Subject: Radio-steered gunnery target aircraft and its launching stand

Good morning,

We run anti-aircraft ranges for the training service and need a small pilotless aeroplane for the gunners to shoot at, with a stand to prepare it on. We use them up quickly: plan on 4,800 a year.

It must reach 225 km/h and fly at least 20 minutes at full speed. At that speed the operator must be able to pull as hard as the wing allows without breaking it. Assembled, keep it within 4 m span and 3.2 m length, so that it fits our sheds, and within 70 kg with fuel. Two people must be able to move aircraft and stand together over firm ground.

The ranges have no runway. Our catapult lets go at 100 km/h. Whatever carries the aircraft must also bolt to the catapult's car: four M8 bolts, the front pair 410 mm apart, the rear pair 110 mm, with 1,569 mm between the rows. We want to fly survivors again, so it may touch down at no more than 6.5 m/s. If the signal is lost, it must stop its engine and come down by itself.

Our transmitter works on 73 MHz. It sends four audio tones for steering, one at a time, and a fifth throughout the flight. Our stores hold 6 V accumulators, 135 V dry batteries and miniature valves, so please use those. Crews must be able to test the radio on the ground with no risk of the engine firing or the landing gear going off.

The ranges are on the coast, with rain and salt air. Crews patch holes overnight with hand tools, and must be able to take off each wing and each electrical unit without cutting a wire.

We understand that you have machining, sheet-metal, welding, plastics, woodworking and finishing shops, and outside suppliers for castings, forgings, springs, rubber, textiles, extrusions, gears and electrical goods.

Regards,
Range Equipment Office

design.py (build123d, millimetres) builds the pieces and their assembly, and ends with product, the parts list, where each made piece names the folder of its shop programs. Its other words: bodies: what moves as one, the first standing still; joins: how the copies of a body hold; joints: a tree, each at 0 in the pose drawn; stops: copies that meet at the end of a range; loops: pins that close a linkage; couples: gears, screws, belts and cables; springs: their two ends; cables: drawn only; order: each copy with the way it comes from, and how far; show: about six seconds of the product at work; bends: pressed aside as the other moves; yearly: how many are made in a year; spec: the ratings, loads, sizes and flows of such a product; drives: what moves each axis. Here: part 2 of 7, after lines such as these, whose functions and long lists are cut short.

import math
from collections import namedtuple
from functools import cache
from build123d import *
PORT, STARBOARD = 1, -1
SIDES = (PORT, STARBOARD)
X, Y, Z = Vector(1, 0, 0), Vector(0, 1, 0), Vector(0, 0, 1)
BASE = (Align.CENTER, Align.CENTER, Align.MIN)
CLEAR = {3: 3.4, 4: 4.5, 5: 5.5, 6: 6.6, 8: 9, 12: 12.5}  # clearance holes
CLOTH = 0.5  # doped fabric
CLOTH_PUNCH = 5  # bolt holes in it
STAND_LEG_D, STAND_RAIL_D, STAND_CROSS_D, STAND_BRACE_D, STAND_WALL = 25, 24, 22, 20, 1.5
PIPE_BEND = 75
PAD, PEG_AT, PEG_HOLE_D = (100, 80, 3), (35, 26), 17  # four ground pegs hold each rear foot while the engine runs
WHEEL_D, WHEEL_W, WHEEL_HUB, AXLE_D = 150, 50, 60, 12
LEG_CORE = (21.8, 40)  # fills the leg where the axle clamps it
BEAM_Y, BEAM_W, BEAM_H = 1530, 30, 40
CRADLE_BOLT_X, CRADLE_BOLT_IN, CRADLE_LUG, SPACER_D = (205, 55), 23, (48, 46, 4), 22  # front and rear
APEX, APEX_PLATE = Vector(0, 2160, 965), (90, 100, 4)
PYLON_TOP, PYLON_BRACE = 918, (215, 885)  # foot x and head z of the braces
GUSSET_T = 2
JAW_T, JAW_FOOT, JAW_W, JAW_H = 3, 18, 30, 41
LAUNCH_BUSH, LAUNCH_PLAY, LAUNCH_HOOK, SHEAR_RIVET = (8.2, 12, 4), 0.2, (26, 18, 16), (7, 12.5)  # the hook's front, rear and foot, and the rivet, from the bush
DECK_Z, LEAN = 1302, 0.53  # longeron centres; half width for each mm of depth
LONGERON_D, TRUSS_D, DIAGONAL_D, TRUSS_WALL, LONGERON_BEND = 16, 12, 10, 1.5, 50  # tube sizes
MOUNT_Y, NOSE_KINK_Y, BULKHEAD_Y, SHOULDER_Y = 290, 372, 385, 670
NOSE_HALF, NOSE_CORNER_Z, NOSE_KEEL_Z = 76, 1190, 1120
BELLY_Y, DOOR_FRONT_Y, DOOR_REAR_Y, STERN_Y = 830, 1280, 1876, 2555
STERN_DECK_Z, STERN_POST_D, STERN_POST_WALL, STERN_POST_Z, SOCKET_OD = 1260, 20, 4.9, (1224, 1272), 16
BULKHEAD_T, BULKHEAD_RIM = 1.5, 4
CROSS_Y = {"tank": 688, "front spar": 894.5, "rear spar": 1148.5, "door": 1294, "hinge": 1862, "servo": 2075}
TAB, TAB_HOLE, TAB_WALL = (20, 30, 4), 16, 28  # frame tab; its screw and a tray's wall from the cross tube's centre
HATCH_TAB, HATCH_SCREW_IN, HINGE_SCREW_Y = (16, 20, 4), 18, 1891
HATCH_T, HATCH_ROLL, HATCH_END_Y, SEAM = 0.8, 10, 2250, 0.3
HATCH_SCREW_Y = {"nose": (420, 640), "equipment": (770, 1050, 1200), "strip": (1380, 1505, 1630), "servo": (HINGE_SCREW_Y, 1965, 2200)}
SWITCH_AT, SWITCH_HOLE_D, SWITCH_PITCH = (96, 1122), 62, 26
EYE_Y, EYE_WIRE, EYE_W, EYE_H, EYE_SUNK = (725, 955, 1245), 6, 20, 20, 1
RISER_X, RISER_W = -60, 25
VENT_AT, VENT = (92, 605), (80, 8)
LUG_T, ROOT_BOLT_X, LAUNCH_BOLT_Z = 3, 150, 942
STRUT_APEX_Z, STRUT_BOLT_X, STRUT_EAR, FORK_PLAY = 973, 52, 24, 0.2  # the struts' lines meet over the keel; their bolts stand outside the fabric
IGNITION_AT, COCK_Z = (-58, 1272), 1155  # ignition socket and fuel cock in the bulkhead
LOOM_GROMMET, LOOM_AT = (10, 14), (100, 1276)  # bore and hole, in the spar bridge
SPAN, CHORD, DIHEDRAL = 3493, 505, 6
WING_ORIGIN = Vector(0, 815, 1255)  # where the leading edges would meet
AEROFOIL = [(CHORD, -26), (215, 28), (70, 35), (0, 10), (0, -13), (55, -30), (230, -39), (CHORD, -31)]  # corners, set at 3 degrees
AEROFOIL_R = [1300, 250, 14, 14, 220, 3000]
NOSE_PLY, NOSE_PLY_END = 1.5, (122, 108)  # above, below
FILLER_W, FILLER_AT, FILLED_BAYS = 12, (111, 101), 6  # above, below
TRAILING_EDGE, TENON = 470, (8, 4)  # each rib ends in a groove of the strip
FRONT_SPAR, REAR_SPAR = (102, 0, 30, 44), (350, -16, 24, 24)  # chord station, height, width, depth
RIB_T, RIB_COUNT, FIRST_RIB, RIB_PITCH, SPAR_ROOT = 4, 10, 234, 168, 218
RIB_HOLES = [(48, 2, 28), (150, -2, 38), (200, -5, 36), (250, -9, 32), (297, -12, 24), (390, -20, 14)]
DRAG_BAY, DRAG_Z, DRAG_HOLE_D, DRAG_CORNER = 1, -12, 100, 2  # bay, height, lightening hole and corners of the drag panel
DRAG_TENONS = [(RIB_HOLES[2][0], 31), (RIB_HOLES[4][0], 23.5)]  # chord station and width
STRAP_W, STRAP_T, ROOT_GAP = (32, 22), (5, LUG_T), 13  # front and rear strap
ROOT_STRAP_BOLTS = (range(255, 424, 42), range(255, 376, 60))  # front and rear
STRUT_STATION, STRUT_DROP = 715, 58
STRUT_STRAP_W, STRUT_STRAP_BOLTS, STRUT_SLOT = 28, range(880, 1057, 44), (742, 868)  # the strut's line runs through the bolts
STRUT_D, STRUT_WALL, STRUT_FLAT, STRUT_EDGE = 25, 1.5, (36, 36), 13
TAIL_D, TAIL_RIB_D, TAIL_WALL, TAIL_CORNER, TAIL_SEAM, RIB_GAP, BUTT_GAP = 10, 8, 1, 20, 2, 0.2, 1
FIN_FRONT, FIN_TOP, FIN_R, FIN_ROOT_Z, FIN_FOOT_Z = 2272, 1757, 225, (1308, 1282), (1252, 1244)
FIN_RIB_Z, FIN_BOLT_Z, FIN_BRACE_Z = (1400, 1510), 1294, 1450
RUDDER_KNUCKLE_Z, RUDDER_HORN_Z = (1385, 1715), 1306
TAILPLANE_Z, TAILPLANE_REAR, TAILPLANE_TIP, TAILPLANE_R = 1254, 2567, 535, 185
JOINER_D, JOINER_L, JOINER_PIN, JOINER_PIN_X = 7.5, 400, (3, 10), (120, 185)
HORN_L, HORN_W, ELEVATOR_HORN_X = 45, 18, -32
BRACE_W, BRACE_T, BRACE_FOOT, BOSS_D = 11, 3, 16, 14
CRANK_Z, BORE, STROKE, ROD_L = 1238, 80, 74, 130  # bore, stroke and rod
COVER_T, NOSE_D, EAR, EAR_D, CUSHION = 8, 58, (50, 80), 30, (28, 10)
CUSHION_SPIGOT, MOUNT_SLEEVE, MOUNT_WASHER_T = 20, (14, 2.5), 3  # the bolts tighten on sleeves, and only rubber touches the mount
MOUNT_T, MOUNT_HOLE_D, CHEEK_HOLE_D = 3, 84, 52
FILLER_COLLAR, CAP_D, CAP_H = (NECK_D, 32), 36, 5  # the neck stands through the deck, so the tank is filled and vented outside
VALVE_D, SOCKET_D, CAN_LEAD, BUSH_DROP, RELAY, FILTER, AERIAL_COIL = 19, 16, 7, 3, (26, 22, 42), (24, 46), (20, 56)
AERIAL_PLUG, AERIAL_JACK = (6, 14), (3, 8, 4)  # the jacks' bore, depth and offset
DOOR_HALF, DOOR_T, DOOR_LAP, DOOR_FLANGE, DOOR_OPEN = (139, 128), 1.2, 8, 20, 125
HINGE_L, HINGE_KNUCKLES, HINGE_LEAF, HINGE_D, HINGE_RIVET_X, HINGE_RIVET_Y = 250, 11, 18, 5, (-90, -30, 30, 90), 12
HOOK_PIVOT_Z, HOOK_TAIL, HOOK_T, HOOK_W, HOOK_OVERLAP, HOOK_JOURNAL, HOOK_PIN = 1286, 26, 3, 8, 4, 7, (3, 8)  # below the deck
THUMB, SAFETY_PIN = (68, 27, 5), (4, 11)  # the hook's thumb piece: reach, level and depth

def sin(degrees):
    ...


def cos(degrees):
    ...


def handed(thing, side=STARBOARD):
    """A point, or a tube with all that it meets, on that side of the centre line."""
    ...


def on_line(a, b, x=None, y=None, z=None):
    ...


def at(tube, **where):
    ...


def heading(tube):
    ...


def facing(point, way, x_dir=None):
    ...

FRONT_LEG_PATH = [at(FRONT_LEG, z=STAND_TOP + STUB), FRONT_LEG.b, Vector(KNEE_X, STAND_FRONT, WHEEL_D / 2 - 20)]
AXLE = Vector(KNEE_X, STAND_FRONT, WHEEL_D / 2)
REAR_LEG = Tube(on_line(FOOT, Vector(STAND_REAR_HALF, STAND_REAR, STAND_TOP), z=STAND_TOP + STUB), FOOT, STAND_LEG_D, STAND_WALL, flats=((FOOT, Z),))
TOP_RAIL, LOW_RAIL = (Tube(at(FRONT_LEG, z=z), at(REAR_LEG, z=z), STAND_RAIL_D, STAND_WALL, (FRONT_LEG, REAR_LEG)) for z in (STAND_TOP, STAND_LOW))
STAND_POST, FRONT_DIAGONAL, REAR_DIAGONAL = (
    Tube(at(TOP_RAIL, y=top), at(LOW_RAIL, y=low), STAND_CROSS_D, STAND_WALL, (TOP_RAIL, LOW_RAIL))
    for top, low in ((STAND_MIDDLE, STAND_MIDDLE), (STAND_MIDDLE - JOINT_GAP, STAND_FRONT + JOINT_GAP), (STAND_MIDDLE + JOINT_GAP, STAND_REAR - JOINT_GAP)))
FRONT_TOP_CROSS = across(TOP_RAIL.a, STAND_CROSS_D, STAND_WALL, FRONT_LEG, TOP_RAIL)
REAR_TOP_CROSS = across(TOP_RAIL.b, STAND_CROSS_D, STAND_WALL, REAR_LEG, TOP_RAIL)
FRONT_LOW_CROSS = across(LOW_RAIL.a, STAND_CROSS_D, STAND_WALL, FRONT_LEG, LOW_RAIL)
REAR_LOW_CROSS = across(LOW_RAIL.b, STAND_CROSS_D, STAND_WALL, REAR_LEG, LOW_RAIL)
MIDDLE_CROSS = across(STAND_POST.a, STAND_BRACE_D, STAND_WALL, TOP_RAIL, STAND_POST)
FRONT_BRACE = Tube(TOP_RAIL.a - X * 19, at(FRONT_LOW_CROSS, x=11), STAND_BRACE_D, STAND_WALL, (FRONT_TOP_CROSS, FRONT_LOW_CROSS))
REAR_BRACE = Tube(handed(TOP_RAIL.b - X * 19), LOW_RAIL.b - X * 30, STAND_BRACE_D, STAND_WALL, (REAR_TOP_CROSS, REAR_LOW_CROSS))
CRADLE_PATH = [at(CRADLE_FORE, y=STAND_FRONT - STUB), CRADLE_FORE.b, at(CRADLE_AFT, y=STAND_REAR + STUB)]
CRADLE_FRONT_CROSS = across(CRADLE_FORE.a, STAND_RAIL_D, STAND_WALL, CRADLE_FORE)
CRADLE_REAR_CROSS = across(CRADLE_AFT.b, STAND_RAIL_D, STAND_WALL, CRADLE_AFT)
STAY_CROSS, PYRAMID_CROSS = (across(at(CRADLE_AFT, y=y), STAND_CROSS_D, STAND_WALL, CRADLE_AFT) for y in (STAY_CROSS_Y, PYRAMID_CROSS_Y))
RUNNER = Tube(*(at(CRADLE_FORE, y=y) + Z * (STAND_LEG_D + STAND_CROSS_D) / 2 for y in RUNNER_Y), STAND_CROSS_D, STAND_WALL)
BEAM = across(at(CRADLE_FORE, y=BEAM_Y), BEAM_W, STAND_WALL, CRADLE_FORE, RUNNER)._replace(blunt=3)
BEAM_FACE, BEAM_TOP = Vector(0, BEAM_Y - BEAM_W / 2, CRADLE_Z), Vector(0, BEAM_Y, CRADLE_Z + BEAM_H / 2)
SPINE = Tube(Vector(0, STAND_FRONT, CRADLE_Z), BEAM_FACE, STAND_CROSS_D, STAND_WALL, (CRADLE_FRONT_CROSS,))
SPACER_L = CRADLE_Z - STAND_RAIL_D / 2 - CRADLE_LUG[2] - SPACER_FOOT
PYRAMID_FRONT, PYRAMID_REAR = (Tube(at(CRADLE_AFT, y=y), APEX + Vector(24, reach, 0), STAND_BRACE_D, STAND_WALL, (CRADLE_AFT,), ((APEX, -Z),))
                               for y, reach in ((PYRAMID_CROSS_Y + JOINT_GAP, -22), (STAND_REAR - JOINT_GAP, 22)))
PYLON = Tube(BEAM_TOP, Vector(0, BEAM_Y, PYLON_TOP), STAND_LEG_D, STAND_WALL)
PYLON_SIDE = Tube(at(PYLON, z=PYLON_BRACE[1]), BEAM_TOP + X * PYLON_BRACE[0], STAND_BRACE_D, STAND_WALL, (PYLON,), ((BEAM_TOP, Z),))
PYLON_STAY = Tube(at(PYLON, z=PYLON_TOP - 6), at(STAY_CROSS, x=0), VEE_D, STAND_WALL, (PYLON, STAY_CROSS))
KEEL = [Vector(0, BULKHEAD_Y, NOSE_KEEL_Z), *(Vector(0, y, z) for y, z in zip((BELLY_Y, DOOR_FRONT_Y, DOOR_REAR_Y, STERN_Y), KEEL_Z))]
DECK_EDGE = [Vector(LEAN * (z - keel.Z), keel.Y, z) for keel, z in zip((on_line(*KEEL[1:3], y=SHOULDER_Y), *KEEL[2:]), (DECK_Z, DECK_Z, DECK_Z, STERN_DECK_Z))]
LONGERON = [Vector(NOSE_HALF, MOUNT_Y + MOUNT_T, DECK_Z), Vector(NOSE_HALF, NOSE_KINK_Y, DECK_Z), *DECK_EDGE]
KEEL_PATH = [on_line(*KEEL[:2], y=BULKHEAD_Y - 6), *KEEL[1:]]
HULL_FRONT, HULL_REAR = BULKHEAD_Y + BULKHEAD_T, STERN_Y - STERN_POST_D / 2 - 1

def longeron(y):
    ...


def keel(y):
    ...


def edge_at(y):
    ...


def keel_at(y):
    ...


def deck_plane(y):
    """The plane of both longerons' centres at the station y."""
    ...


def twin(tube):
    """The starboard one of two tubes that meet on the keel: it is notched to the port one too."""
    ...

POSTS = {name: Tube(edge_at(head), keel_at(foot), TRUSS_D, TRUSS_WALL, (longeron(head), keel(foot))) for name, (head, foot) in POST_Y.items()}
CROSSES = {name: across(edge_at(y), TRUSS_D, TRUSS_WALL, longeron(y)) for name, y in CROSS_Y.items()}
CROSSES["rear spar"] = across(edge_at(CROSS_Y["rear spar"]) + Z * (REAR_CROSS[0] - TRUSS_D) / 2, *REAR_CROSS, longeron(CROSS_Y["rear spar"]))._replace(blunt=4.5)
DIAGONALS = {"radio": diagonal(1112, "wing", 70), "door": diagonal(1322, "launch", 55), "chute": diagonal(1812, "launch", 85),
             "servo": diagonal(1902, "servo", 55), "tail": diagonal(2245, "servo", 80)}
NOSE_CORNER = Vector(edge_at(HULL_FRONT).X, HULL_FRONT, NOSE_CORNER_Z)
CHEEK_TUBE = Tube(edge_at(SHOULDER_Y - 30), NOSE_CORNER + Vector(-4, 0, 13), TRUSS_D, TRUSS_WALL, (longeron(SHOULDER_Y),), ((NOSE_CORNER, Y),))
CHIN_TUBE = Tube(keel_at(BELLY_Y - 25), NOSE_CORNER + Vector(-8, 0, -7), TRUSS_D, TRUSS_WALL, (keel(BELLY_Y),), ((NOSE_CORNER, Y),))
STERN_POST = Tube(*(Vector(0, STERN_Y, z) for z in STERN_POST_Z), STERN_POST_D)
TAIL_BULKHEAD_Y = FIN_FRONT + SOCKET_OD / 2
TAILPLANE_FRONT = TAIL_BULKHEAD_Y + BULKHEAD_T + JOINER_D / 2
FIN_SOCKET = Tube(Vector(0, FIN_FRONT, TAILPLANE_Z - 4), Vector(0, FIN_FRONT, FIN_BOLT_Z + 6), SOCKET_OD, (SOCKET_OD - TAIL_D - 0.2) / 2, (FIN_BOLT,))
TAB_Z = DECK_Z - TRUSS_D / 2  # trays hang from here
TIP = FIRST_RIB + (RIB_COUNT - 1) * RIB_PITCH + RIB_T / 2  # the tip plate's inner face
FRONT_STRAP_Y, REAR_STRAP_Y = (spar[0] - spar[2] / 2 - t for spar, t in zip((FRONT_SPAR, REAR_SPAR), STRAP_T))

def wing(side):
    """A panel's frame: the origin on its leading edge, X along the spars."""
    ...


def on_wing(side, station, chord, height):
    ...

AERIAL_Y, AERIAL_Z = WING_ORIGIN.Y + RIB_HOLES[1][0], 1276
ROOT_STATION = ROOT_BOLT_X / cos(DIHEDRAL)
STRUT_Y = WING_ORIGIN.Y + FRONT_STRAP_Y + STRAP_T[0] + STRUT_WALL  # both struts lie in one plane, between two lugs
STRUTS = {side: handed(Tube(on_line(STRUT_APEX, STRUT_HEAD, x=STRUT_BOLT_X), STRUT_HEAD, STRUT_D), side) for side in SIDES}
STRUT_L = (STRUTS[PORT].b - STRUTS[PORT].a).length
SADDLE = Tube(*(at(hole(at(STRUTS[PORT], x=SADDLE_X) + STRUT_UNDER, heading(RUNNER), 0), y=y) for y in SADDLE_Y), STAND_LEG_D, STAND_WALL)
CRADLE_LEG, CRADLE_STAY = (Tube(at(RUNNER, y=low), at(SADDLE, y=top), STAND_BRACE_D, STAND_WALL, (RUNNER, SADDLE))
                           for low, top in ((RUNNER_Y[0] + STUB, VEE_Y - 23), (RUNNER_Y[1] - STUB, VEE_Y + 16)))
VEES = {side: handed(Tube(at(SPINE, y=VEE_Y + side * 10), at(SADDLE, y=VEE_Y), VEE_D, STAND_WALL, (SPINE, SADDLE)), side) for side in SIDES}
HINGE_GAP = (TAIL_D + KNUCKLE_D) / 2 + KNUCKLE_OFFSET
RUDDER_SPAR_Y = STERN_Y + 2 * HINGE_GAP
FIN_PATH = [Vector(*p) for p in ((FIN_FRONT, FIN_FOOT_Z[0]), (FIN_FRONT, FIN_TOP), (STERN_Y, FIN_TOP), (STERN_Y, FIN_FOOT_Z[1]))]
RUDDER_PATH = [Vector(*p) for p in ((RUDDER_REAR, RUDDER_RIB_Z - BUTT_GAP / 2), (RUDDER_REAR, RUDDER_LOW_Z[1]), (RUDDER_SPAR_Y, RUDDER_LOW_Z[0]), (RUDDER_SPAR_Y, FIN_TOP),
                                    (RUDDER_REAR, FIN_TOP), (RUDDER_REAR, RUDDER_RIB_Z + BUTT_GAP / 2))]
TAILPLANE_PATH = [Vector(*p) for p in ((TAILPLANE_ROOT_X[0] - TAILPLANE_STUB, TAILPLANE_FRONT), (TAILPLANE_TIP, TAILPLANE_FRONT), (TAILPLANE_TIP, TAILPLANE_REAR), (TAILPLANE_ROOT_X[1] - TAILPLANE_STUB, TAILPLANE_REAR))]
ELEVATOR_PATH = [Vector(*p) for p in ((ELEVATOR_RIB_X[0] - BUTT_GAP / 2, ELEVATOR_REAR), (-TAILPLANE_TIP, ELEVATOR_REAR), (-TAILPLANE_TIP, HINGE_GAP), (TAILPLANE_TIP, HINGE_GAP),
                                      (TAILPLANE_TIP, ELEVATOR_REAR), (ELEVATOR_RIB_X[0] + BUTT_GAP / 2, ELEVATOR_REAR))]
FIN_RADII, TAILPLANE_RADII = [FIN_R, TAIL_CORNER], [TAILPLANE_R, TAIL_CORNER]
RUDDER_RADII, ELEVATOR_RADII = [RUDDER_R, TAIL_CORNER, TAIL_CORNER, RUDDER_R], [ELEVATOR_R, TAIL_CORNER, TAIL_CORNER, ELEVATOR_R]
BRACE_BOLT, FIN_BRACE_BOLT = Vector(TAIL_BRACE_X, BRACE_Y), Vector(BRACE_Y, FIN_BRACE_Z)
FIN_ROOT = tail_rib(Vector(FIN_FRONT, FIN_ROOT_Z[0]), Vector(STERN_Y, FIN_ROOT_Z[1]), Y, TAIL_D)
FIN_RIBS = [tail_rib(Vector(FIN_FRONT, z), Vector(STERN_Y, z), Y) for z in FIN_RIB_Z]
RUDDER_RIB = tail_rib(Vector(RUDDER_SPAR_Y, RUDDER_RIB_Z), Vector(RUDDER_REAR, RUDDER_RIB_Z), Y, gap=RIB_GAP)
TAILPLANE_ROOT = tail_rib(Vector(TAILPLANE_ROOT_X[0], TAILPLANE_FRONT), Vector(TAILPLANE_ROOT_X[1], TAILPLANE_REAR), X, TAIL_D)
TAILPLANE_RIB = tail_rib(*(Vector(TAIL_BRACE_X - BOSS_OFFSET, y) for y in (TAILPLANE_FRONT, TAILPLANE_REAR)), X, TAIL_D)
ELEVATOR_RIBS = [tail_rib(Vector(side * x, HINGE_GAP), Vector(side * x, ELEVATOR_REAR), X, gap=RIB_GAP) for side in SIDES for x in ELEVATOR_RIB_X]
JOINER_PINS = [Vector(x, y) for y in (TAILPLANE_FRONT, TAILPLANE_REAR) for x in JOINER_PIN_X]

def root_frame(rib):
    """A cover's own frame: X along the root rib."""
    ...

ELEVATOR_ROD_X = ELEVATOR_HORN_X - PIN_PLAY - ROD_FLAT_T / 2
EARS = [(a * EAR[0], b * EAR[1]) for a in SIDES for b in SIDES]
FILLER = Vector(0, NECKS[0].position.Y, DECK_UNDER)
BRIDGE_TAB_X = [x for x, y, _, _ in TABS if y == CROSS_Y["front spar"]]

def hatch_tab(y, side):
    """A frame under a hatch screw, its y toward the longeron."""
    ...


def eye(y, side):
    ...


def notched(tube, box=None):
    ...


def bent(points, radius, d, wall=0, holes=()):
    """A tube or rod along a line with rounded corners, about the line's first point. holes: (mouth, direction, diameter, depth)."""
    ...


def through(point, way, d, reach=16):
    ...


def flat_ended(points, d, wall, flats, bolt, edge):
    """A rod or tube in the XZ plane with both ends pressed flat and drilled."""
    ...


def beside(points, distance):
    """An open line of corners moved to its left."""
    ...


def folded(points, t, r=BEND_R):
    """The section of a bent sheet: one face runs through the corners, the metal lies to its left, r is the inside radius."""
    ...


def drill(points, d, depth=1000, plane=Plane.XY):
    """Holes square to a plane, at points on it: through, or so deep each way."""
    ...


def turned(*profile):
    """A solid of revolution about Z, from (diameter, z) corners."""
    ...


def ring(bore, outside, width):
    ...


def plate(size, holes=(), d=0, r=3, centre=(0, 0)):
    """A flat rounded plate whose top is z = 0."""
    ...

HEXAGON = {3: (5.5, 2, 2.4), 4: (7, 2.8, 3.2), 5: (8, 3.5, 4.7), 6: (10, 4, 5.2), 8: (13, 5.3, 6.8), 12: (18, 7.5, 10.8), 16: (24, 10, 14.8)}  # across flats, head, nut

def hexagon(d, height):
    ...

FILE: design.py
@cache
def nut(d, height=None, lock=False):
    flats, _, usual = HEXAGON[d]
    with BuildPart() as piece:
        add(hexagon(d, height or usual))
        if lock:
            top = usual + {4: 1.8, 6: 1.8, 8: 2.4, 12: 3.6, 16: 4.8}[d]
            add(turned((0, usual), (0.94 * flats, usual), (0.8 * flats, top), (0, top)))
        drill([(0, 0)], d)
    return piece.part


@cache
def washer(d):
    return ring(*{4: (4.3, 9, 0.8), 6: (6.4, 12, 1.6), 8: (8.4, 16, 1.6), 16: (17, 30, 3)}[d])


@cache
def spring_pin(d, length):
    """As driven in, with its slot closed."""
    return turned((0.6 * d, 0), (0.8 * d, 0), (d, 0.1 * d), (d, length - 0.1 * d), (0.8 * d, length), (0.6 * d, length))


@cache
def stud(d, length):
    return turned((0, 0), (d, 0), (d, length - 0.6), (d - 1.2, length), (0, length))


@cache
def rivet(grip):
    return turned((0, 1.8), (3.4, 1.2), (5.2, 0), (3, 0), (3, -grip), (5.2, -grip), (3.4, -grip - 1.2), (0, -grip - 1.8))


@cache
def clinch_nut():
    return turned((3, -0.9), (4.2, -0.9), (4.2, 0), (6.3, 0), (6.3, 1.5), (3, 1.5))


@cache
def grommet(size, t):
    """In a panel from z = 0 to t."""
    (bore, seat), lip = size, 2
    return turned((bore, -lip), (seat + 1, -lip), (seat + 2.5, 0), (seat, 0), (seat, t), (seat + 2.5, t), (seat + 1, t + lip), (bore, t + lip))


@cache
def tube_plug(d):
    bore = d - 2 * STAND_WALL
    return turned((0, 2.5), (d - 3, 2.5), (d, 1), (d, 0), (bore, 0), (bore, -10), (bore - 1, -11), (bore - 4, -11), (bore - 4, 0), (0, 0))


def bearing_rings(size):
    """The inner ring, and the outer one with the balls, which lie below its faces."""
    bore, outside, width = size
    inner, race = (bore + share * (outside - bore) for share in (0.32, 0.75))
    edge = bore / 25  # the bore's corners clear a fillet
    return (turned((bore, edge), (bore + 2 * edge, 0), (inner, 0), (inner, width), (bore + 2 * edge, width), (bore, width - edge)),
            turned((inner + 0.2, 0.3), (race, 0.3), (race, 0), (outside, 0), (outside, width), (race, width), (race, width - 0.3), (inner + 0.2, width - 0.3)))


# ---------------------------------------------------------------- stand

@cache
def make_stand_front_leg():
    return bent(FRONT_LEG_PATH, PIPE_BEND, STAND_LEG_D, STAND_WALL, [through(AXLE, X, CLEAR[AXLE_D])])


@cache
def make_leg_core():
    with BuildPart() as core:
        Cylinder(LEG_CORE[0] / 2, LEG_CORE[1])
        drill([(0, 0)], CLEAR[AXLE_D], plane=Plane.YZ)
    return core.part


@cache
def make_stand_rear_leg():
    return notched(REAR_LEG)


@cache
def make_stand_foot():
    return plate(PAD, [(a * PEG_AT[0], b * PEG_AT[1]) for a in SIDES for b in SIDES], PEG_HOLE_D, 8)


@cache
def make_stand_top_rail_port():
    return notched(TOP_RAIL)


def make_stand_top_rail_starboard():
    return mirror(make_stand_top_rail_port(), Plane.XY)


@cache
def make_stand_low_rail_port():
    return notched(LOW_RAIL)


def make_stand_low_rail_starboard():
    return mirror(make_stand_low_rail_port(), Plane.XY)


@cache
def make_stand_post_port():
    return notched(STAND_POST)


def make_stand_post_starboard():
    return mirror(make_stand_post_port(), Plane.XY)


@cache
def make_stand_front_diagonal_port():
    return notched(FRONT_DIAGONAL)


def make_stand_front_diagonal_starboard():
    return mirror(make_stand_front_diagonal_port(), Plane.XY)


@cache
def make_stand_rear_diagonal_port():
    return notched(REAR_DIAGONAL)


def make_stand_rear_diagonal_starboard():
    return mirror(make_stand_rear_diagonal_port(), Plane.XY)


def make_stand_front_top_cross():
    return notched(FRONT_TOP_CROSS)


def make_stand_rear_top_cross():
    return notched(REAR_TOP_CROSS)


def make_stand_front_low_cross():
    return notched(FRONT_LOW_CROSS)


def make_stand_rear_low_cross():
    return notched(REAR_LOW_CROSS)


def make_stand_middle_cross():
    return notched(MIDDLE_CROSS)


@cache
def make_stand_front_brace():
    return notched(FRONT_BRACE)


def make_stand_rear_brace():
    return notched(REAR_BRACE)


@cache
def make_wheel():
    with BuildPart() as wheel:
        Cylinder(WHEEL_D / 2, WHEEL_W)
        fillet(wheel.edges().filter_by(GeomType.CIRCLE), 12)
        with Locations((0, 0, WHEEL_W / 2), (0, 0, -WHEEL_W / 2)):
            Cylinder(0.33 * WHEEL_D, 24, mode=Mode.SUBTRACT)
        Cylinder(17, WHEEL_HUB)
        drill([(0, 0)], AXLE_D + 0.2)
    return wheel.part


# ---------------------------------------------------------------- launching cradle

@cache
def make_cradle_rail():
    return bent(CRADLE_PATH, PIPE_BEND, STAND_LEG_D, STAND_WALL)


def make_cradle_front_cross():
    return notched(CRADLE_FRONT_CROSS)


def make_cradle_rear_cross():
    return notched(CRADLE_REAR_CROSS)


def make_cradle_stay_cross():
    return notched(STAY_CROSS)


def make_cradle_pyramid_cross():
    return notched(PYRAMID_CROSS)


def make_cradle_spine():
    return notched(SPINE)


@cache
def make_cradle_lug():
    return plate(CRADLE_LUG, [(0, 0)], CLEAR[8], 8, (0, 15 - CRADLE_LUG[1] / 2))


@cache
def make_cradle_spacer():
    return ring(CLEAR[8], SPACER_D, SPACER_L)


@cache
def make_cradle_runner():
    return notched(RUNNER)


@cache
def make_cradle_saddle():
    return notched(SADDLE)


@cache
def make_cradle_leg():
    return notched(CRADLE_LEG)


@cache
def make_cradle_stay():
    return notched(CRADLE_STAY)


def make_cradle_vee_port():
    return notched(VEES[PORT])


def make_cradle_vee_starboard():
    return notched(VEES[STARBOARD])


def make_cradle_beam():
    return notched(BEAM, (BEAM_W, BEAM_H))


@cache
def make_pyramid_front_leg_port():
    return notched(PYRAMID_FRONT)


def make_pyramid_front_leg_starboard():
    return mirror(make_pyramid_front_leg_port(), Plane.XY)


@cache
def make_pyramid_rear_leg_port():
    return notched(PYRAMID_REAR)


def make_pyramid_rear_leg_starboard():
    return mirror(make_pyramid_rear_leg_port(), Plane.XY)


def make_pyramid_cap():
    return plate(APEX_PLATE, r=10)


def make_pylon():
    return notched(PYLON)


@cache
def make_pylon_brace():
    return notched(PYLON_SIDE)


def make_pylon_stay():
    return notched(PYLON_STAY)


@cache
def make_pylon_gusset():
    under = beside([(PYLON_BRACE[0], 0), (0, PYLON_BRACE[1] - BEAM_TOP.Z)], STAND_BRACE_D / 2)
    with BuildPart() as gusset:
        with BuildSketch() as outline:
            Polygon((STAND_LEG_D / 2, 0), on_line(*under, y=0), on_line(*under, x=STAND_LEG_D / 2), align=None)
            fillet(outline.vertices(), 5)
        extrude(amount=GUSSET_T / 2, both=True)
    return gusset.part


JAW_X = LAUNCH_BUSH[2] / 2


@cache
def make_pylon_jaw():
    with BuildPart() as jaw:
        with BuildSketch(Plane.XZ):
            add(folded([(JAW_X, JAW_H), (JAW_X, 0), (JAW_X + JAW_FOOT, 0)], JAW_T, JAW_T))
        extrude(amount=JAW_W / 2, both=True)
        drill([(0, LAUNCH_BOLT_Z - PYLON_TOP)], CLEAR[8], plane=Plane.YZ)
        drill([(way * SHEAR_RIVET[0], LAUNCH_BOLT_Z - PYLON_TOP + SHEAR_RIVET[1]) for way in SIDES], CLEAR[3], plane=Plane.YZ)  # one jaw serves both sides
    return jaw.part


def make_launch_bush():
    return ring(*LAUNCH_BUSH)


# ---------------------------------------------------------------- fuselage truss

STERN_NOTCH = (STERN_POST.a, Z, STERN_POST_D, 70)
EYE_HOLES = [((eye(y, PORT) * Pos(way * EYE_W / 2, 0, LONGERON_D)).position, -Z, EYE_WIRE + 0.2, LONGERON_D) for y in EYE_Y for way in SIDES]


@cache
def make_longeron_port():
    return bent(LONGERON, LONGERON_BEND, LONGERON_D, TRUSS_WALL, [STERN_NOTCH, *EYE_HOLES])


def make_longeron_starboard():
    return mirror(make_longeron_port(), Plane.YZ)


def make_keel():
    return bent(KEEL_PATH, LONGERON_BEND, LONGERON_D, TRUSS_WALL, [STERN_NOTCH])


def make_tank_post_port():
    return notched(POSTS["tank"])


def make_tank_post_starboard():
    return notched(twin(POSTS["tank"]))


def make_wing_post_port():
    return notched(POSTS["wing"])


def make_wing_post_starboard():
    return notched(twin(POSTS["wing"]))


def make_radio_post_port():
    return notched(POSTS["radio"])


def make_radio_post_starboard():
    return notched(twin(POSTS["radio"]))


def make_launch_post_port():
    return notched(POSTS["launch"])


def make_launch_post_starboard():
    return notched(twin(POSTS["launch"]))


def make_chute_post_port():
    return notched(POSTS["chute"])


def make_chute_post_starboard():
    return notched(twin(POSTS["chute"]))


def make_servo_post_port():
    return notched(POSTS["servo"])


def make_servo_post_starboard():
    return notched(twin(POSTS["servo"]))


def make_tank_cross_tube():
    return notched(CROSSES["tank"])


def make_front_spar_cross_tube():
    return notched(CROSSES["front spar"])


def make_rear_spar_cross_tube():
    return notched(CROSSES["rear spar"])


def make_door_cross_tube():
    return notched(CROSSES["door"])


def make_hinge_cross_tube():
    return notched(CROSSES["hinge"])


def make_servo_cross_tube():
    return notched(CROSSES["servo"])


@cache
def make_radio_diagonal():
    return notched(DIAGONALS["radio"])


@cache
def make_door_diagonal():
    return notched(DIAGONALS["door"])


@cache
def make_chute_diagonal():
    return notched(DIAGONALS["chute"])


@cache
def make_servo_diagonal():
    return notched(DIAGONALS["servo"])


@cache
def make_tail_diagonal():
    return notched(DIAGONALS["tail"])


@cache
def make_cheek_tube_port():
    return notched(CHEEK_TUBE)


def make_cheek_tube_starboard():
    return mirror(make_cheek_tube_port(), Plane.XY)


@cache
def make_chin_tube_port():
    return notched(CHIN_TUBE)


def make_chin_tube_starboard():
    return mirror(make_chin_tube_port(), Plane.XY)


def make_fin_socket():
    return notched(FIN_SOCKET)


def bulkhead(y, corners, holes):
    """A plate that fills the section at y, scalloped for longerons and keel. It is drawn as seen from the front."""
    edge, low = edge_at(y + BULKHEAD_T / 2), keel_at(y + BULKHEAD_T / 2)
    tubes = [(-edge.X, edge.Z), (0, low.Z), (edge.X, edge.Z)]
    with BuildPart() as piece:
        with BuildSketch():
            Polygon(tubes[0], *((-x, z) for x, z in corners), tubes[1], *corners, tubes[2], align=None)
            offset(amount=BULKHEAD_RIM)
            for centre, run in zip(tubes, (longeron(y), keel(y), longeron(y))):
                lean = math.acos(heading(run).Y)
                r = round(LONGERON_D / 2 / math.cos(lean) + BULKHEAD_T / 2 * math.tan(lean), 1)
                with Locations(centre):
                    if centre[0]:
                        Circle(r, mode=Mode.SUBTRACT)
                    else:
                        SlotOverall(2 * r, LONGERON_D, rotation=90, mode=Mode.SUBTRACT)  # the keel passes at a slant
            for x, z, d in holes:
                with Locations((x, z)):
                    Circle(d / 2, mode=Mode.SUBTRACT)
        extrude(amount=-BULKHEAD_T)
    return piece.part


def make_nose_bulkhead():
    return bulkhead(BULKHEAD_Y, [(NOSE_CORNER.X, NOSE_CORNER_Z)], [(0, COCK_Z, CLEAR[12]), (*IGNITION_AT, SOCKET_D)])


def make_tail_bulkhead():
    with BuildPart() as piece:
        add(bulkhead(TAIL_BULKHEAD_Y, [], [(0, 1220, 30)]))
        with BuildSketch(), Locations(*((side * 33, 1280) for side in SIDES)):
            SlotOverall(32, 18, rotation=90)  # push rods
        extrude(amount=-BULKHEAD_T, mode=Mode.SUBTRACT)
    return piece.part


def make_stern_post():
    high = STERN_POST_Z[1] - STERN_POST_Z[0]
    with BuildPart() as post:
        Cylinder(STERN_POST_D / 2, high, align=BASE)
        drill([(0, 0)], STERN_POST_D - 2 * STERN_POST_WALL)
        drill([(TAILPLANE_REAR - STERN_Y, TAILPLANE_Z - STERN_POST_Z[0])], JOINER_D, plane=Plane.YZ)
    return post.part


JOINER_HOLES = [(0, JOINER_L / 2 + side * x) for side in SIDES for x in JOINER_PIN_X]


@cache
def make_tailplane_joiner():
    with BuildPart() as joiner:
        add(turned((0, 0), (JOINER_D - 1, 0), (JOINER_D, 0.5), (JOINER_D, JOINER_L - 0.5), (JOINER_D - 1, JOINER_L), (0, JOINER_L)))
        drill(JOINER_HOLES, JOINER_PIN[0], plane=Plane.YZ)
    return joiner.part


@cache
def make_frame_tab():
    return plate(TAB, [(0, 0)], 4, centre=(0, TAB[1] / 2 - TAB_HOLE - TRUSS_D / 2))


HATCH_TAB_SCALLOP = Vector(0, HATCH_SCREW_IN, -LONGERON_D / 2)


@cache
def make_hatch_tab():
    """Level with the longeron's top, and scalloped for it."""
    with BuildPart() as tab:
        add(plate(HATCH_TAB, [(0, 0)], 4, 1, (0, HATCH_SCREW_IN - 5 - HATCH_TAB[1] / 2)))
        with Locations(facing(HATCH_TAB_SCALLOP, X)):
            Cylinder(LONGERON_D / 2, 2 * HATCH_TAB[0], mode=Mode.SUBTRACT)
    return tab.part


def make_switch_tab():
    reach = CROSS_Y["rear spar"] + TRUSS_D / 2 - SWITCH_AT[1]
    return plate((SWITCH_PITCH + 28, reach + 14, TAB[2]), [(side * SWITCH_PITCH / 2, 0) for side in SIDES], CLEAR[12], centre=(0, reach / 2 - 7))


def lug(width, reach, hole_d, tube_d=0):
    """A round-nosed plate about its bolt hole. Its straight edge is reach up from the hole."""
    with BuildPart() as piece:
        with BuildSketch():
            Circle(width / 2)
            Rectangle(width, reach - tube_d / 4, align=(Align.CENTER, Align.MIN))
            if tube_d:
                with Locations((0, reach)):
                    Circle(tube_d / 2 + 0.1, mode=Mode.SUBTRACT)
            Circle(hole_d / 2, mode=Mode.SUBTRACT)
        extrude(amount=LUG_T)
    return piece.part


ROOT_BOLT_Z = [on_wing(PORT, ROOT_STATION, 0, spar[1]).Z for spar in (FRONT_SPAR, REAR_SPAR)]


def make_spar_bridge():
    """It carries the front spars' thrust, 8.5 kN at 8.5 g, from one root bolt to the other. It is drawn as seen from the front."""
    edge = 15
    with BuildPart() as bridge:
        with BuildSketch() as outline:
            with Locations((0, TAB_Z)):
                Rectangle(2 * (ROOT_BOLT_X + edge), TAB_Z - ROOT_BOLT_Z[0] + edge, align=(Align.CENTER, Align.MAX))
            fillet(outline.vertices().group_by(Axis.Y)[0], edge - 1)
            with Locations(*((x, TAB_Z) for x in BRIDGE_TAB_X)):
                RectangleRounded(TAB[0] + 4, 2 * (TAB[2] + 1), 1, mode=Mode.SUBTRACT)
        extrude(amount=STRAP_T[0])
        drill([(side * ROOT_BOLT_X, ROOT_BOLT_Z[0]) for side in SIDES], CLEAR[8])
        drill([(side * LOOM_AT[0], LOOM_AT[1]) for side in SIDES], LOOM_GROMMET[1])
    return bridge.part


@cache
def make_rear_wing_lug():
    return lug(26, TAB_Z - ROOT_BOLT_Z[1], CLEAR[8])


@cache
def make_strut_lug():
    """Two make a fork for both struts, whose pulls meet in it. It is drawn about their apex, as seen from the front."""
    ears = [(side * STRUT_BOLT_X, STRUTS[PORT].a.Z - STRUT_APEX_Z) for side in SIDES]
    reach = STRUT_APEX_Z - keel_at(STRUT_Y).Z
    with BuildPart() as piece:
        with BuildSketch():
            Polygon((0, 0), *ears, align=None)
            offset(amount=STRUT_EAR / 2)
            Rectangle(STRUT_EAR - 3, reach - LONGERON_D / 4, align=(Align.CENTER, Align.MAX))
            with Locations((0, -reach)):
                Circle(LONGERON_D / 2 + 0.1, mode=Mode.SUBTRACT)
        extrude(amount=LUG_T)
        drill(ears, CLEAR[8])
    return piece.part


KEEL_UNDER = heading(keel(BEAM_Y)).cross(X)
LAUNCH_BOLT = Vector(0, BEAM_Y, LAUNCH_BOLT_Z)


def make_launch_lug():
    """A hook, open aft, drawn about the cradle's bush as seen from the port side. The bush pushes it; when the cradle stops, the aircraft flies on off the bush.
    Till then a soft rivet, which shears at 850 N, holds it back against 400 N of thrust."""
    front, rear, foot = LAUNCH_HOOK
    under = [Vector(y, keel_at(BEAM_Y + y).Z + LONGERON_D / 2 / KEEL_UNDER.Z - LAUNCH_BOLT_Z) for y in (rear, -front)]
    with BuildPart() as hook:
        with BuildSketch() as outline:
            Polygon(*under, (-foot, -foot), (rear, -foot), align=None)
            SlotCenterPoint((rear, -LAUNCH_PLAY), (0, -LAUNCH_PLAY), LAUNCH_BUSH[1] + 2 * LAUNCH_PLAY, mode=Mode.SUBTRACT)
            fillet([corner for corner in outline.vertices() if corner.Y < LAUNCH_BUSH[1] and (corner.X > rear - 1 or corner.Y < 1 - foot)], 3)
        extrude(amount=LUG_T)
        drill([SHEAR_RIVET], 3.1)
    return hook.part


EYE_PATH = [Vector(way * EYE_W / 2, 0, z) for way, z in ((-1, EYE_SUNK), (-1, EYE_H), (1, EYE_H), (1, EYE_SUNK))]


@cache
def make_bridle_eye():
    with BuildPart() as piece:
        with BuildLine() as line:
            Line(EYE_PATH[0], EYE_PATH[1] - Z * EYE_W / 2)
            ThreePointArc(EYE_PATH[1] - Z * EYE_W / 2, Z * EYE_H, EYE_PATH[2] - Z * EYE_W / 2)
            Line(EYE_PATH[2] - Z * EYE_W / 2, EYE_PATH[3])
        with BuildSketch(Plane(EYE_PATH[0])):
            Circle(EYE_WIRE / 2)
        sweep(path=line.wire())
    return piece.part


def make_engine_mount():
    half, depth = NOSE_HALF + MOUNT_T / 2, BULKHEAD_Y - MOUNT_Y
    top, low, tall = DECK_Z - LONGERON_D / 2 - CRANK_Z, -62, EAR[1] + 16
    with BuildPart() as mount:
        with BuildSketch(Plane.XY.offset(low)):
            add(folded([(-half, depth), (-half, 0), (half, 0), (half, depth)], MOUNT_T, MOUNT_T))
        extrude(amount=top - low)
        with BuildSketch(Plane.XZ):
            RectangleRounded(2 * EAR[0] + 32, 2 * tall, 16)
        extrude(amount=-MOUNT_T)
        with BuildSketch(Plane.YZ):
            Polygon((18, low), (depth, low), (depth, NOSE_CORNER_Z - CRANK_Z), align=None)
        extrude(amount=half, both=True, mode=Mode.SUBTRACT)
        drill([(0, 0)], MOUNT_HOLE_D, plane=Plane.XZ)
        drill(EARS, CUSHION_SPIGOT, plane=Plane.XZ)
        drill([(0, side * (EAR[1] - 6)) for side in SIDES], 26, plane=Plane.XZ)
        drill([(depth / 2 + 2, 17)], CHEEK_HOLE_D, plane=Plane.YZ)
    return mount.part


# ---------------------------------------------------------------- fuselage covers and hatches

def hull(corners, cloth):
    """The body that fabric takes over tubes between these corners of the port side."""
    with BuildPart(mode=Mode.PRIVATE) as body:
        ConvexPolyhedron({tuple(handed(corner, side) + X * 0) for corner in corners for side in SIDES})
        offset(amount=LONGERON_D / 2 + cloth)
    return body.part


NOSE_CORNERS = [edge_at(HULL_FRONT), NOSE_CORNER, keel_at(HULL_FRONT), DECK_EDGE[0], KEEL[1], edge_at(BELLY_Y + 40), keel_at(BELLY_Y + 40)]


def cover(corners, front, rear):
    with BuildPart(mode=Mode.PRIVATE) as piece:
        add(hull(corners, CLOTH))
        add(hull(corners, 0), mode=Mode.SUBTRACT)
        split(bisect_by=deck_plane(front), keep=Keep.BOTTOM)
        split(bisect_by=Plane((0, front, 0), z_dir=Y))
        split(bisect_by=Plane((0, rear, 0), z_dir=-Y))
    return piece.part


def bay_cover(front, rear):
    middle = (front + rear) / 2
    return cover([at(run, y=y) for run in (longeron(middle), keel(middle)) for y in (front - 20, rear + 12)], front, rear)


def make_nose_cover():
    return cover(NOSE_CORNERS, HULL_FRONT, BELLY_Y)


def side_slot(y, z, width, height):
    """A slot square through both sides of the V, where they pass the level z."""
    point = on_line(keel_at(y), edge_at(y), z=z)
    out = heading(keel(y)).cross(edge_at(y) - keel_at(y)).normalized()
    for side in SIDES:
        with BuildSketch(Plane(handed(point, side), x_dir=handed(edge_at(y) - keel_at(y), side), z_dir=handed(out, side)), mode=Mode.PRIVATE) as slot:
            SlotOverall(height, width)
        extrude(slot.sketch, amount=LONGERON_D, mode=Mode.SUBTRACT)


def make_centre_cover():
    with BuildPart() as piece:
        add(bay_cover(BELLY_Y, DOOR_FRONT_Y))
        for y, spar, width, t in zip((FRONT_STRAP_Y, REAR_STRAP_Y), (FRONT_SPAR, REAR_SPAR), STRAP_W, STRAP_T):
            side_slot(WING_ORIGIN.Y + y + t / 2, on_wing(PORT, 180, 0, spar[1]).Z + 3, t + 3, width + t + 9)
        side_slot(STRUT_Y, STRUT_APEX_Z + 35, 12, 104)
        side_slot(AERIAL_Y, AERIAL_Z, AERIAL_PLUG[0] + 2, AERIAL_PLUG[0] + 4)
    return piece.part


def make_chute_bay_cover():
    with BuildPart() as piece:
        add(bay_cover(DOOR_FRONT_Y, DOOR_REAR_Y))
        with Locations(facing(keel_at(BEAM_Y), KEEL_UNDER, X)):
            Box(LUG_T + 2, 60, LONGERON_D, align=BASE, mode=Mode.SUBTRACT)
    return piece.part


def make_tail_cover():
    with BuildPart() as piece:
        add(bay_cover(DOOR_REAR_Y, HULL_REAR))
        with Locations((0, TAILPLANE_FRONT, TAILPLANE_Z - 10)):
            Box(200, JOINER_D + 2, 60, align=BASE, mode=Mode.SUBTRACT)
    return piece.part


def on_deck(y, point):
    """A point of the aircraft in the plan of the panel that starts at y."""
    local = deck_plane(y).to_local_coords(point)
    return local.X, local.Y


def deck_panel(front, rear, screws=(), t=HATCH_T, roll=HATCH_ROLL):
    """A panel whose edges are rolled down over the longerons, in the frame of deck_plane(front)."""
    run = longeron((front + rear) / 2)
    line = [on_deck(front, at(run, y=y)) for y in (rear + 15, front - 15)]
    with BuildPart(mode=Mode.PRIVATE) as panel:
        for skin, mode in ((t, Mode.ADD), (0, Mode.SUBTRACT)):
            edge = beside(line, roll + skin)
            with BuildPart(mode=mode) as body:
                with BuildSketch(Plane.XY.offset(-LONGERON_D)):
                    Polygon(edge[1], edge[0], *handed(edge), align=None)
                extrude(amount=1.5 * LONGERON_D + skin)
                fillet([e for e in body.edges().group_by(Axis.Z)[-1] if abs(e.center().X) > 1], roll + skin)
        split(bisect_by=Plane.XY.offset(LONGERON_D / 2 - roll))
        split(bisect_by=Plane((0, SEAM + 0.5, 0), z_dir=Y))
        split(bisect_by=Plane((0, on_deck(front, edge_at(rear))[1] - SEAM, 0), z_dir=-Y))
        if screws:
            drill([on_deck(front, hatch_tab(y, side).position) for y in screws for side in SIDES], CLEAR[4])
    return panel.part


def make_nose_hatch():
    with BuildPart() as hatch:
        add(deck_panel(HULL_FRONT, SHOULDER_Y, HATCH_SCREW_Y["nose"]))
        with BuildSketch(), Locations((VENT_AT[0], VENT_AT[1] - HULL_FRONT)):
            SlotOverall(*VENT, rotation=math.degrees(math.acos(heading(longeron(VENT_AT[1])).X)))  # battery vent
        extrude(amount=LONGERON_D, mode=Mode.SUBTRACT)
    return hatch.part

def make_equipment_hatch():
    with BuildPart() as hatch:
        add(deck_panel(SHOULDER_Y, DOOR_FRONT_Y, HATCH_SCREW_Y["equipment"]))
        drill([(SWITCH_AT[0], SWITCH_AT[1] - SHOULDER_Y)], SWITCH_HOLE_D)
        drill([(0, FILLER.Y - SHOULDER_Y)], FILLER_COLLAR[1])
        with Locations(*(deck_plane(SHOULDER_Y).location.inverse() * eye(y, side) * Pos(0, -side * 5, 0) for y in EYE_Y for side in SIDES)):
            Box(EYE_W + EYE_WIRE + 4, 20, 40, mode=Mode.SUBTRACT)
        with BuildSketch(), Locations((0, DOOR_FRONT_Y - SHOULDER_Y)):
            RectangleRounded(HOOK_T + 3, 2 * (THUMB[0] + 14), 2)  # the latch hook swings here
            with Locations((RISER_X, 0)):
                RectangleRounded(RISER_W + 3, 36, 5)
        extrude(amount=LONGERON_D, mode=Mode.SUBTRACT)
    return hatch.part


@cache
def make_deck_strip_port():
    inner = [(half + 1, y - DOOR_FRONT_Y) for half, y in zip(DOOR_HALF, (DOOR_FRONT_Y, DOOR_REAR_Y))]
    with BuildPart() as strip:
        add(deck_panel(DOOR_FRONT_Y, DOOR_REAR_Y, HATCH_SCREW_Y["strip"]))
        split(bisect_by=Plane(inner[0], z_dir=(Vector(inner[1]) - Vector(inner[0])).cross(Z)))
    return strip.part


def make_deck_strip_starboard():
    return mirror(make_deck_strip_port(), Plane.YZ)


def make_servo_hatch():
    with BuildPart() as hatch:
        add(deck_panel(DOOR_REAR_Y, HATCH_END_Y, HATCH_SCREW_Y["servo"]))
        drill([(x, HINGE_RIVET_Y) for x in HINGE_RIVET_X], 3.1)
    return hatch.part


def make_tail_deck():
    with BuildPart() as deck:
        add(deck_panel(HATCH_END_Y, HULL_REAR, t=CLOTH, roll=LONGERON_D / 2))
        drill([on_deck(HATCH_END_Y, Vector(0, FIN_FRONT, edge_at(FIN_FRONT).Z + LONGERON_D / 2))], SOCKET_OD + 2)
        with BuildSketch():
            with Locations((36, 0)):
                SlotOverall(200, 15, rotation=90)  # rudder rod
            with Locations((ELEVATOR_ROD_X, 0)):
                SlotOverall(280, 9, rotation=90)
        extrude(amount=LONGERON_D, mode=Mode.SUBTRACT)
    return deck.part


# ---------------------------------------------------------------- wing

def aerofoil(inset):
    """The wing's section, so far inside its skin."""
    corners = beside(AEROFOIL, inset)
    corners[0], corners[-1] = on_line(*corners[:2], x=CHORD), on_line(*corners[-2:], x=CHORD)
    with BuildSketch(mode=Mode.PRIVATE) as section:
        with BuildLine():
            FilletPolyline(*corners, radius=[r - inset for r in AEROFOIL_R])
            Line(corners[-1], corners[0])
        make_face()
    return section.sketch


def nose_zone(play=0):
    """The part of the section that the plywood nose covers."""
    above, below = (end + play for end in NOSE_PLY_END)
    return Polygon((-10, -50), (below, -50), (below, 0), (above, 0), (above, 50), (-10, 50), align=None, mode=Mode.PRIVATE)


TRAILING_CORNERS = [on_line(*beside(AEROFOIL, CLOTH)[k:][:2], x=x) for k, x in ((0, CHORD), (0, TRAILING_EDGE), (-2, TRAILING_EDGE), (-2, CHORD))]
TENON_Z = sum(on_line(*ends, x=TRAILING_EDGE + TENON[0]).Y for ends in (TRAILING_CORNERS[:2], TRAILING_CORNERS[2:])) / 2
GROOVE = [Vector(TRAILING_EDGE + deep * TENON[0], TENON_Z + way * TENON[1] / 2) for deep, way in ((0, 1), (1, 1), (1, -1), (0, -1))]
TRAILING_SECTION = [*TRAILING_CORNERS[:2], *GROOVE, *TRAILING_CORNERS[2:]]


@cache
def make_rib():
    with BuildPart() as rib:
        with BuildSketch():
            add(aerofoil(CLOTH))
            add(nose_zone(0.5), mode=Mode.SUBTRACT)
            add(aerofoil(CLOTH + NOSE_PLY))
            with Locations((TRAILING_EDGE, 0)):
                Rectangle(100, 100, align=(Align.MIN, Align.CENTER), mode=Mode.SUBTRACT)
            with Locations((TRAILING_EDGE, TENON_Z)):
                Rectangle(2 * TENON[0] - 0.4, TENON[1] - 0.1)
            for (chord, height, width, depth), strap_w, strap_t in zip((FRONT_SPAR, REAR_SPAR), STRAP_W, STRAP_T):
                with Locations((chord, height)):
                    Rectangle(width + 0.1, depth + 0.1, mode=Mode.SUBTRACT)
                with Locations((chord - width / 2, height)):
                    Rectangle(2 * strap_t + 1, min(strap_w + 3, depth - 1), mode=Mode.SUBTRACT)  # the straps pass
            for chord, height, d in RIB_HOLES:
                with Locations((chord, height)):
                    Circle(d / 2, mode=Mode.SUBTRACT)
        extrude(amount=RIB_T / 2, both=True)
    return rib.part


@cache
def make_wing_tip():
    with BuildPart() as tip:
        with BuildSketch():
            add(aerofoil(0))
        extrude(amount=RIB_T / 2, both=True)
    return tip.part


PANEL_L = TIP - FIRST_RIB + RIB_T / 2


@cache
def make_nose_skin_port():
    """With the fillers and the front spar it makes a closed tube, which keeps the wing from twisting.
    Its grain runs at 45 degrees; it is soaked, bent over a hot former and dried there before it is glued on."""
    with BuildPart() as skin:
        with BuildSketch(Plane.YZ.offset(TIP)):
            add(aerofoil(CLOTH))
            add(aerofoil(CLOTH + NOSE_PLY), mode=Mode.SUBTRACT)
            add(nose_zone(), mode=Mode.INTERSECT)
        extrude(amount=-PANEL_L)
        with Locations((STRUT_SLOT[0], FRONT_STRAP_Y - 0.5, 0)):
            Box(STRUT_SLOT[1] - STRUT_SLOT[0], 50, 50, align=(Align.MIN, Align.MIN, Align.MAX), mode=Mode.SUBTRACT)
    return skin.part


def make_nose_skin_starboard():
    return mirror(make_nose_skin_port(), Plane.YZ)


FILLER_L = RIB_PITCH - RIB_T - 0.2


def filler_section(way):
    """Between the front spar and the plywood above it (1) or below it (-1)."""
    face, middle = FRONT_SPAR[1] + way * FRONT_SPAR[3] / 2, FILLER_AT[way < 0]
    foot = [Vector(middle + end * way * FILLER_W / 2, face) for end in (-1, 1)]
    skin = aerofoil(CLOTH + NOSE_PLY).wire()
    return [*foot, *(max((Vector(point) for point in skin.intersect(Axis(corner, Y)).vertices()), key=(Y * way).dot) for corner in foot[::-1])]


def filler(way):
    with BuildPart() as strip:
        with BuildSketch(Plane.YZ):
            Polygon(*filler_section(way), align=None)
        extrude(amount=FILLER_L / 2, both=True)
    return strip.part


@cache
def make_upper_filler():
    return filler(1)


@cache
def make_lower_filler():
    return filler(-1)


@cache
def make_drag_panel():
    """It fills a bay between the spars and keeps the wing from racking fore and aft. Its tenons sit in the ribs' holes, and its edges are glued all round."""
    front, rear = FRONT_SPAR[0] + FRONT_SPAR[2] / 2, REAR_SPAR[0] - REAR_SPAR[2] / 2
    with BuildPart() as panel:
        with BuildSketch():
            for chord, width in DRAG_TENONS:
                with Locations((0, chord)):
                    RectangleRounded(RIB_PITCH + RIB_T, width, DRAG_CORNER)
            with Locations((0, (front + rear) / 2)):
                RectangleRounded(RIB_PITCH - RIB_T - 0.1, rear - front - 0.1, DRAG_CORNER)
                Circle(DRAG_HOLE_D / 2, mode=Mode.SUBTRACT)
        extrude(amount=RIB_T / 2, both=True)
    return panel.part


@cache
def make_trailing_edge():
    with BuildPart() as strip:
        with BuildSketch(Plane.YZ):
            Polygon(*TRAILING_SECTION, align=None)
        extrude(amount=PANEL_L / 2, both=True)
    return strip.part


def spar(size, bolts):
    with BuildPart() as piece:
        with Locations((SPAR_ROOT, 0, 0)):
            Box(TIP - SPAR_ROOT, *size[2:], align=(Align.MIN, Align.CENTER, Align.CENTER))
        drill(bolts, CLEAR[6], plane=Plane.XZ)
    return piece.part


FRONT_ROOT_BOLTS, REAR_SPAR_BOLTS = ([(station, 0) for station in stations] for stations in ROOT_STRAP_BOLTS)
FRONT_SPAR_BOLTS = FRONT_ROOT_BOLTS + [(station, 0) for station in STRUT_STRAP_BOLTS]


@cache
def make_front_spar():
    return spar(FRONT_SPAR, FRONT_SPAR_BOLTS)


@cache
def make_rear_spar():
    return spar(REAR_SPAR, REAR_SPAR_BOLTS)


def root_strap(width, t, bolts):
    with BuildPart() as strap:
        with BuildSketch():
            SlotCenterPoint(((ROOT_STATION + bolts[-1][0]) / 2, 0), (ROOT_STATION, 0), width)
        extrude(amount=t / 2, both=True)
        drill([(ROOT_STATION, 0)], CLEAR[8])
        drill(bolts, CLEAR[6])
    return strap.part


@cache
def make_front_root_strap():
    return root_strap(STRAP_W[0], STRAP_T[0], FRONT_ROOT_BOLTS)


@cache
def make_rear_root_strap():
    return root_strap(STRAP_W[1], STRAP_T[1], REAR_SPAR_BOLTS)


@cache
def make_strut_strap():
    """It carries the strut's line, with 8.1 kN at 8.5 g, on to the middle of the spar."""
    pin, slope = (STRUT_STATION, -STRUT_DROP), heading(STRUTS[PORT]).get_angle(X) - DIHEDRAL
    knee, (inner, *_, outer) = (STRUT_STATION + STRUT_DROP * cos(slope) / sin(slope), 0), STRUT_STRAP_BOLTS
    with BuildPart() as strap:
        with BuildSketch():
            Polygon(pin, knee, (inner, 0), align=None)
            offset(amount=STRUT_STRAP_W / 2)
            SlotCenterPoint(((knee[0] + outer) / 2, 0), (outer, 0), STRUT_STRAP_W)
        extrude(amount=STRAP_T[0] / 2, both=True)
        drill([pin], CLEAR[8])
        drill([(station, 0) for station in STRUT_STRAP_BOLTS], CLEAR[6])
    return strap.part


@cache
def make_wing_cover_port():
    side = Plane(KEEL[2], z_dir=(KEEL[2] - KEEL[1]).cross(DECK_EDGE[1] - KEEL[2])).offset(ROOT_GAP)
    with BuildPart() as panel:
        with BuildSketch(Plane.YZ):
            add(aerofoil(0))
        extrude(amount=TIP)
        split(bisect_by=Plane(wing(PORT).inverse() * side.location))  # the root follows the fuselage
    with BuildPart() as piece:
        add(Solid.thicken(Shell([face for face in panel.faces() if abs(face.normal_at().X) < 0.01 and face.center().Y < CHORD - 1]), -CLOTH))
        with Locations((sum(STRUT_SLOT) / 2, FRONT_STRAP_Y + STRAP_T[0] / 2, -30)):
            Box(STRUT_SLOT[1] - STRUT_SLOT[0], STRAP_T[0] + 2, 20, mode=Mode.SUBTRACT)
    return piece.part


def make_wing_cover_starboard():
    return mirror(make_wing_cover_port(), Plane.YZ)


@cache
def make_lift_strut():
    return flat_ended([X * -STRUT_EDGE, X * (STRUT_L + STRUT_EDGE)], STRUT_D, STRUT_WALL, STRUT_FLAT, CLEAR[8], STRUT_EDGE)


# ---------------------------------------------------------------- tail

FIN_HOLE = through(Vector(FIN_FRONT, FIN_BOLT_Z), X, CLEAR[4])
TAILPLANE_HOLES = [through(pin, Y, JOINER_PIN[0]) for pin in JOINER_PINS]


def make_fin_frame():
    return bent(FIN_PATH, FIN_RADII, TAIL_D, TAIL_WALL, [FIN_HOLE])


def make_fin_root_rib():
    return notched(FIN_ROOT)


@cache
def make_fin_rib():
    return notched(FIN_RIBS[0])


def make_rudder_frame():
    return bent(RUDDER_PATH, RUDDER_RADII, TAIL_D, TAIL_WALL)


def make_rudder_rib():
    return notched(RUDDER_RIB)


@cache
def make_tailplane_frame():
    return bent(TAILPLANE_PATH, TAILPLANE_RADII, TAIL_D, TAIL_WALL, TAILPLANE_HOLES)


@cache
def make_tailplane_root_rib():
    return notched(TAILPLANE_ROOT)


@cache
def make_tailplane_rib():
    return notched(TAILPLANE_RIB)


def make_elevator_frame():
    return bent(ELEVATOR_PATH, ELEVATOR_RADII, TAIL_D, TAIL_WALL)


@cache
def make_elevator_rib():
    return notched(ELEVATOR_RIBS[0])


@cache
def make_brace_boss():
    return ring(CLEAR[4], BOSS_D, TAIL_D)


# A cover's outline: corners, their radii, its holes, and the root rib at which it ends.
Outline = namedtuple("Outline", "corners radii holes root")
FIN_OUTLINE = Outline([FIN_PATH[0] - Y * 40, *FIN_PATH[1:3], FIN_PATH[3] - Y * 40], [TAIL_CORNER, *FIN_RADII, TAIL_CORNER], [FIN_BRACE_BOLT], FIN_ROOT)
RUDDER_OUTLINE = Outline(RUDDER_PATH[1:-1], RUDDER_RADII, [], None)
TAILPLANE_OUTLINE = Outline([TAILPLANE_PATH[0] - X * 40, *TAILPLANE_PATH[1:3], TAILPLANE_PATH[3] - X * 40], [TAIL_CORNER, *TAILPLANE_RADII, TAIL_CORNER], [BRACE_BOLT], TAILPLANE_ROOT)
ELEVATOR_OUTLINE = Outline(ELEVATOR_PATH[1:-1], ELEVATOR_RADII, [], None)
# Where a horn stands through a cover: the slit's middle, and its size
RUDDER_SLIT = ((RUDDER_SPAR_Y, RUDDER_HORN_Z + LUG_T / 2), (HORN_W + 2, LUG_T + 1))
ELEVATOR_SLIT = ((ELEVATOR_HORN_X + LUG_T / 2, HINGE_GAP), (LUG_T + 1, HORN_W + 2))


def in_cover(outline, points):
    return [Plane(root_frame(outline.root)).to_local_coords(point) for point in points] if outline.root else points


def tail_pad(outline, cloth):
    """The body that fabric takes over one side of a tail frame."""
    r = TAIL_D / 2 + cloth
    with BuildPart(mode=Mode.PRIVATE) as pad:
        with BuildSketch(Plane.XY.offset(-TAIL_D)):
            with BuildLine():
                FilletPolyline(*in_cover(outline, outline.corners), radius=outline.radii, close=True)
            make_face()
            offset(amount=r)
        extrude(amount=TAIL_D + r, dir=Z)
        fillet(pad.edges().group_by(Axis.Z)[-1], r)
    return pad.part


def tail_cover(outline, slit=None):
    with BuildPart() as piece:
        add(tail_pad(outline, CLOTH))
        add(tail_pad(outline, 0), mode=Mode.SUBTRACT)
        split(bisect_by=Plane.XY.offset(TAIL_SEAM))
        if outline.root:
            split(bisect_by=Plane((0, 0, 0), z_dir=Y * in_cover(outline, outline.corners)[1].Y))
        if outline.holes:
            drill(in_cover(outline, outline.holes), CLOTH_PUNCH)
        if slit:
            with Locations(slit[0]):
                Box(*slit[1], 2 * TAIL_D, mode=Mode.SUBTRACT)
    return piece.part


@cache
def make_fin_cover_port():
    return tail_cover(FIN_OUTLINE)


def make_fin_cover_starboard():
    return mirror(make_fin_cover_port(), Plane.XY)


def make_rudder_cover_port():
    return tail_cover(RUDDER_OUTLINE, RUDDER_SLIT)


def make_rudder_cover_starboard():
    return mirror(tail_cover(RUDDER_OUTLINE), Plane.XY)


@cache
def make_tailplane_cover_a():
    return tail_cover(TAILPLANE_OUTLINE)


@cache
def make_tailplane_cover_b():
    return mirror(make_tailplane_cover_a(), Plane.XY)


def make_elevator_upper_cover():
    return tail_cover(ELEVATOR_OUTLINE, ELEVATOR_SLIT)


def make_elevator_lower_cover():
    return tail_cover(ELEVATOR_OUTLINE)
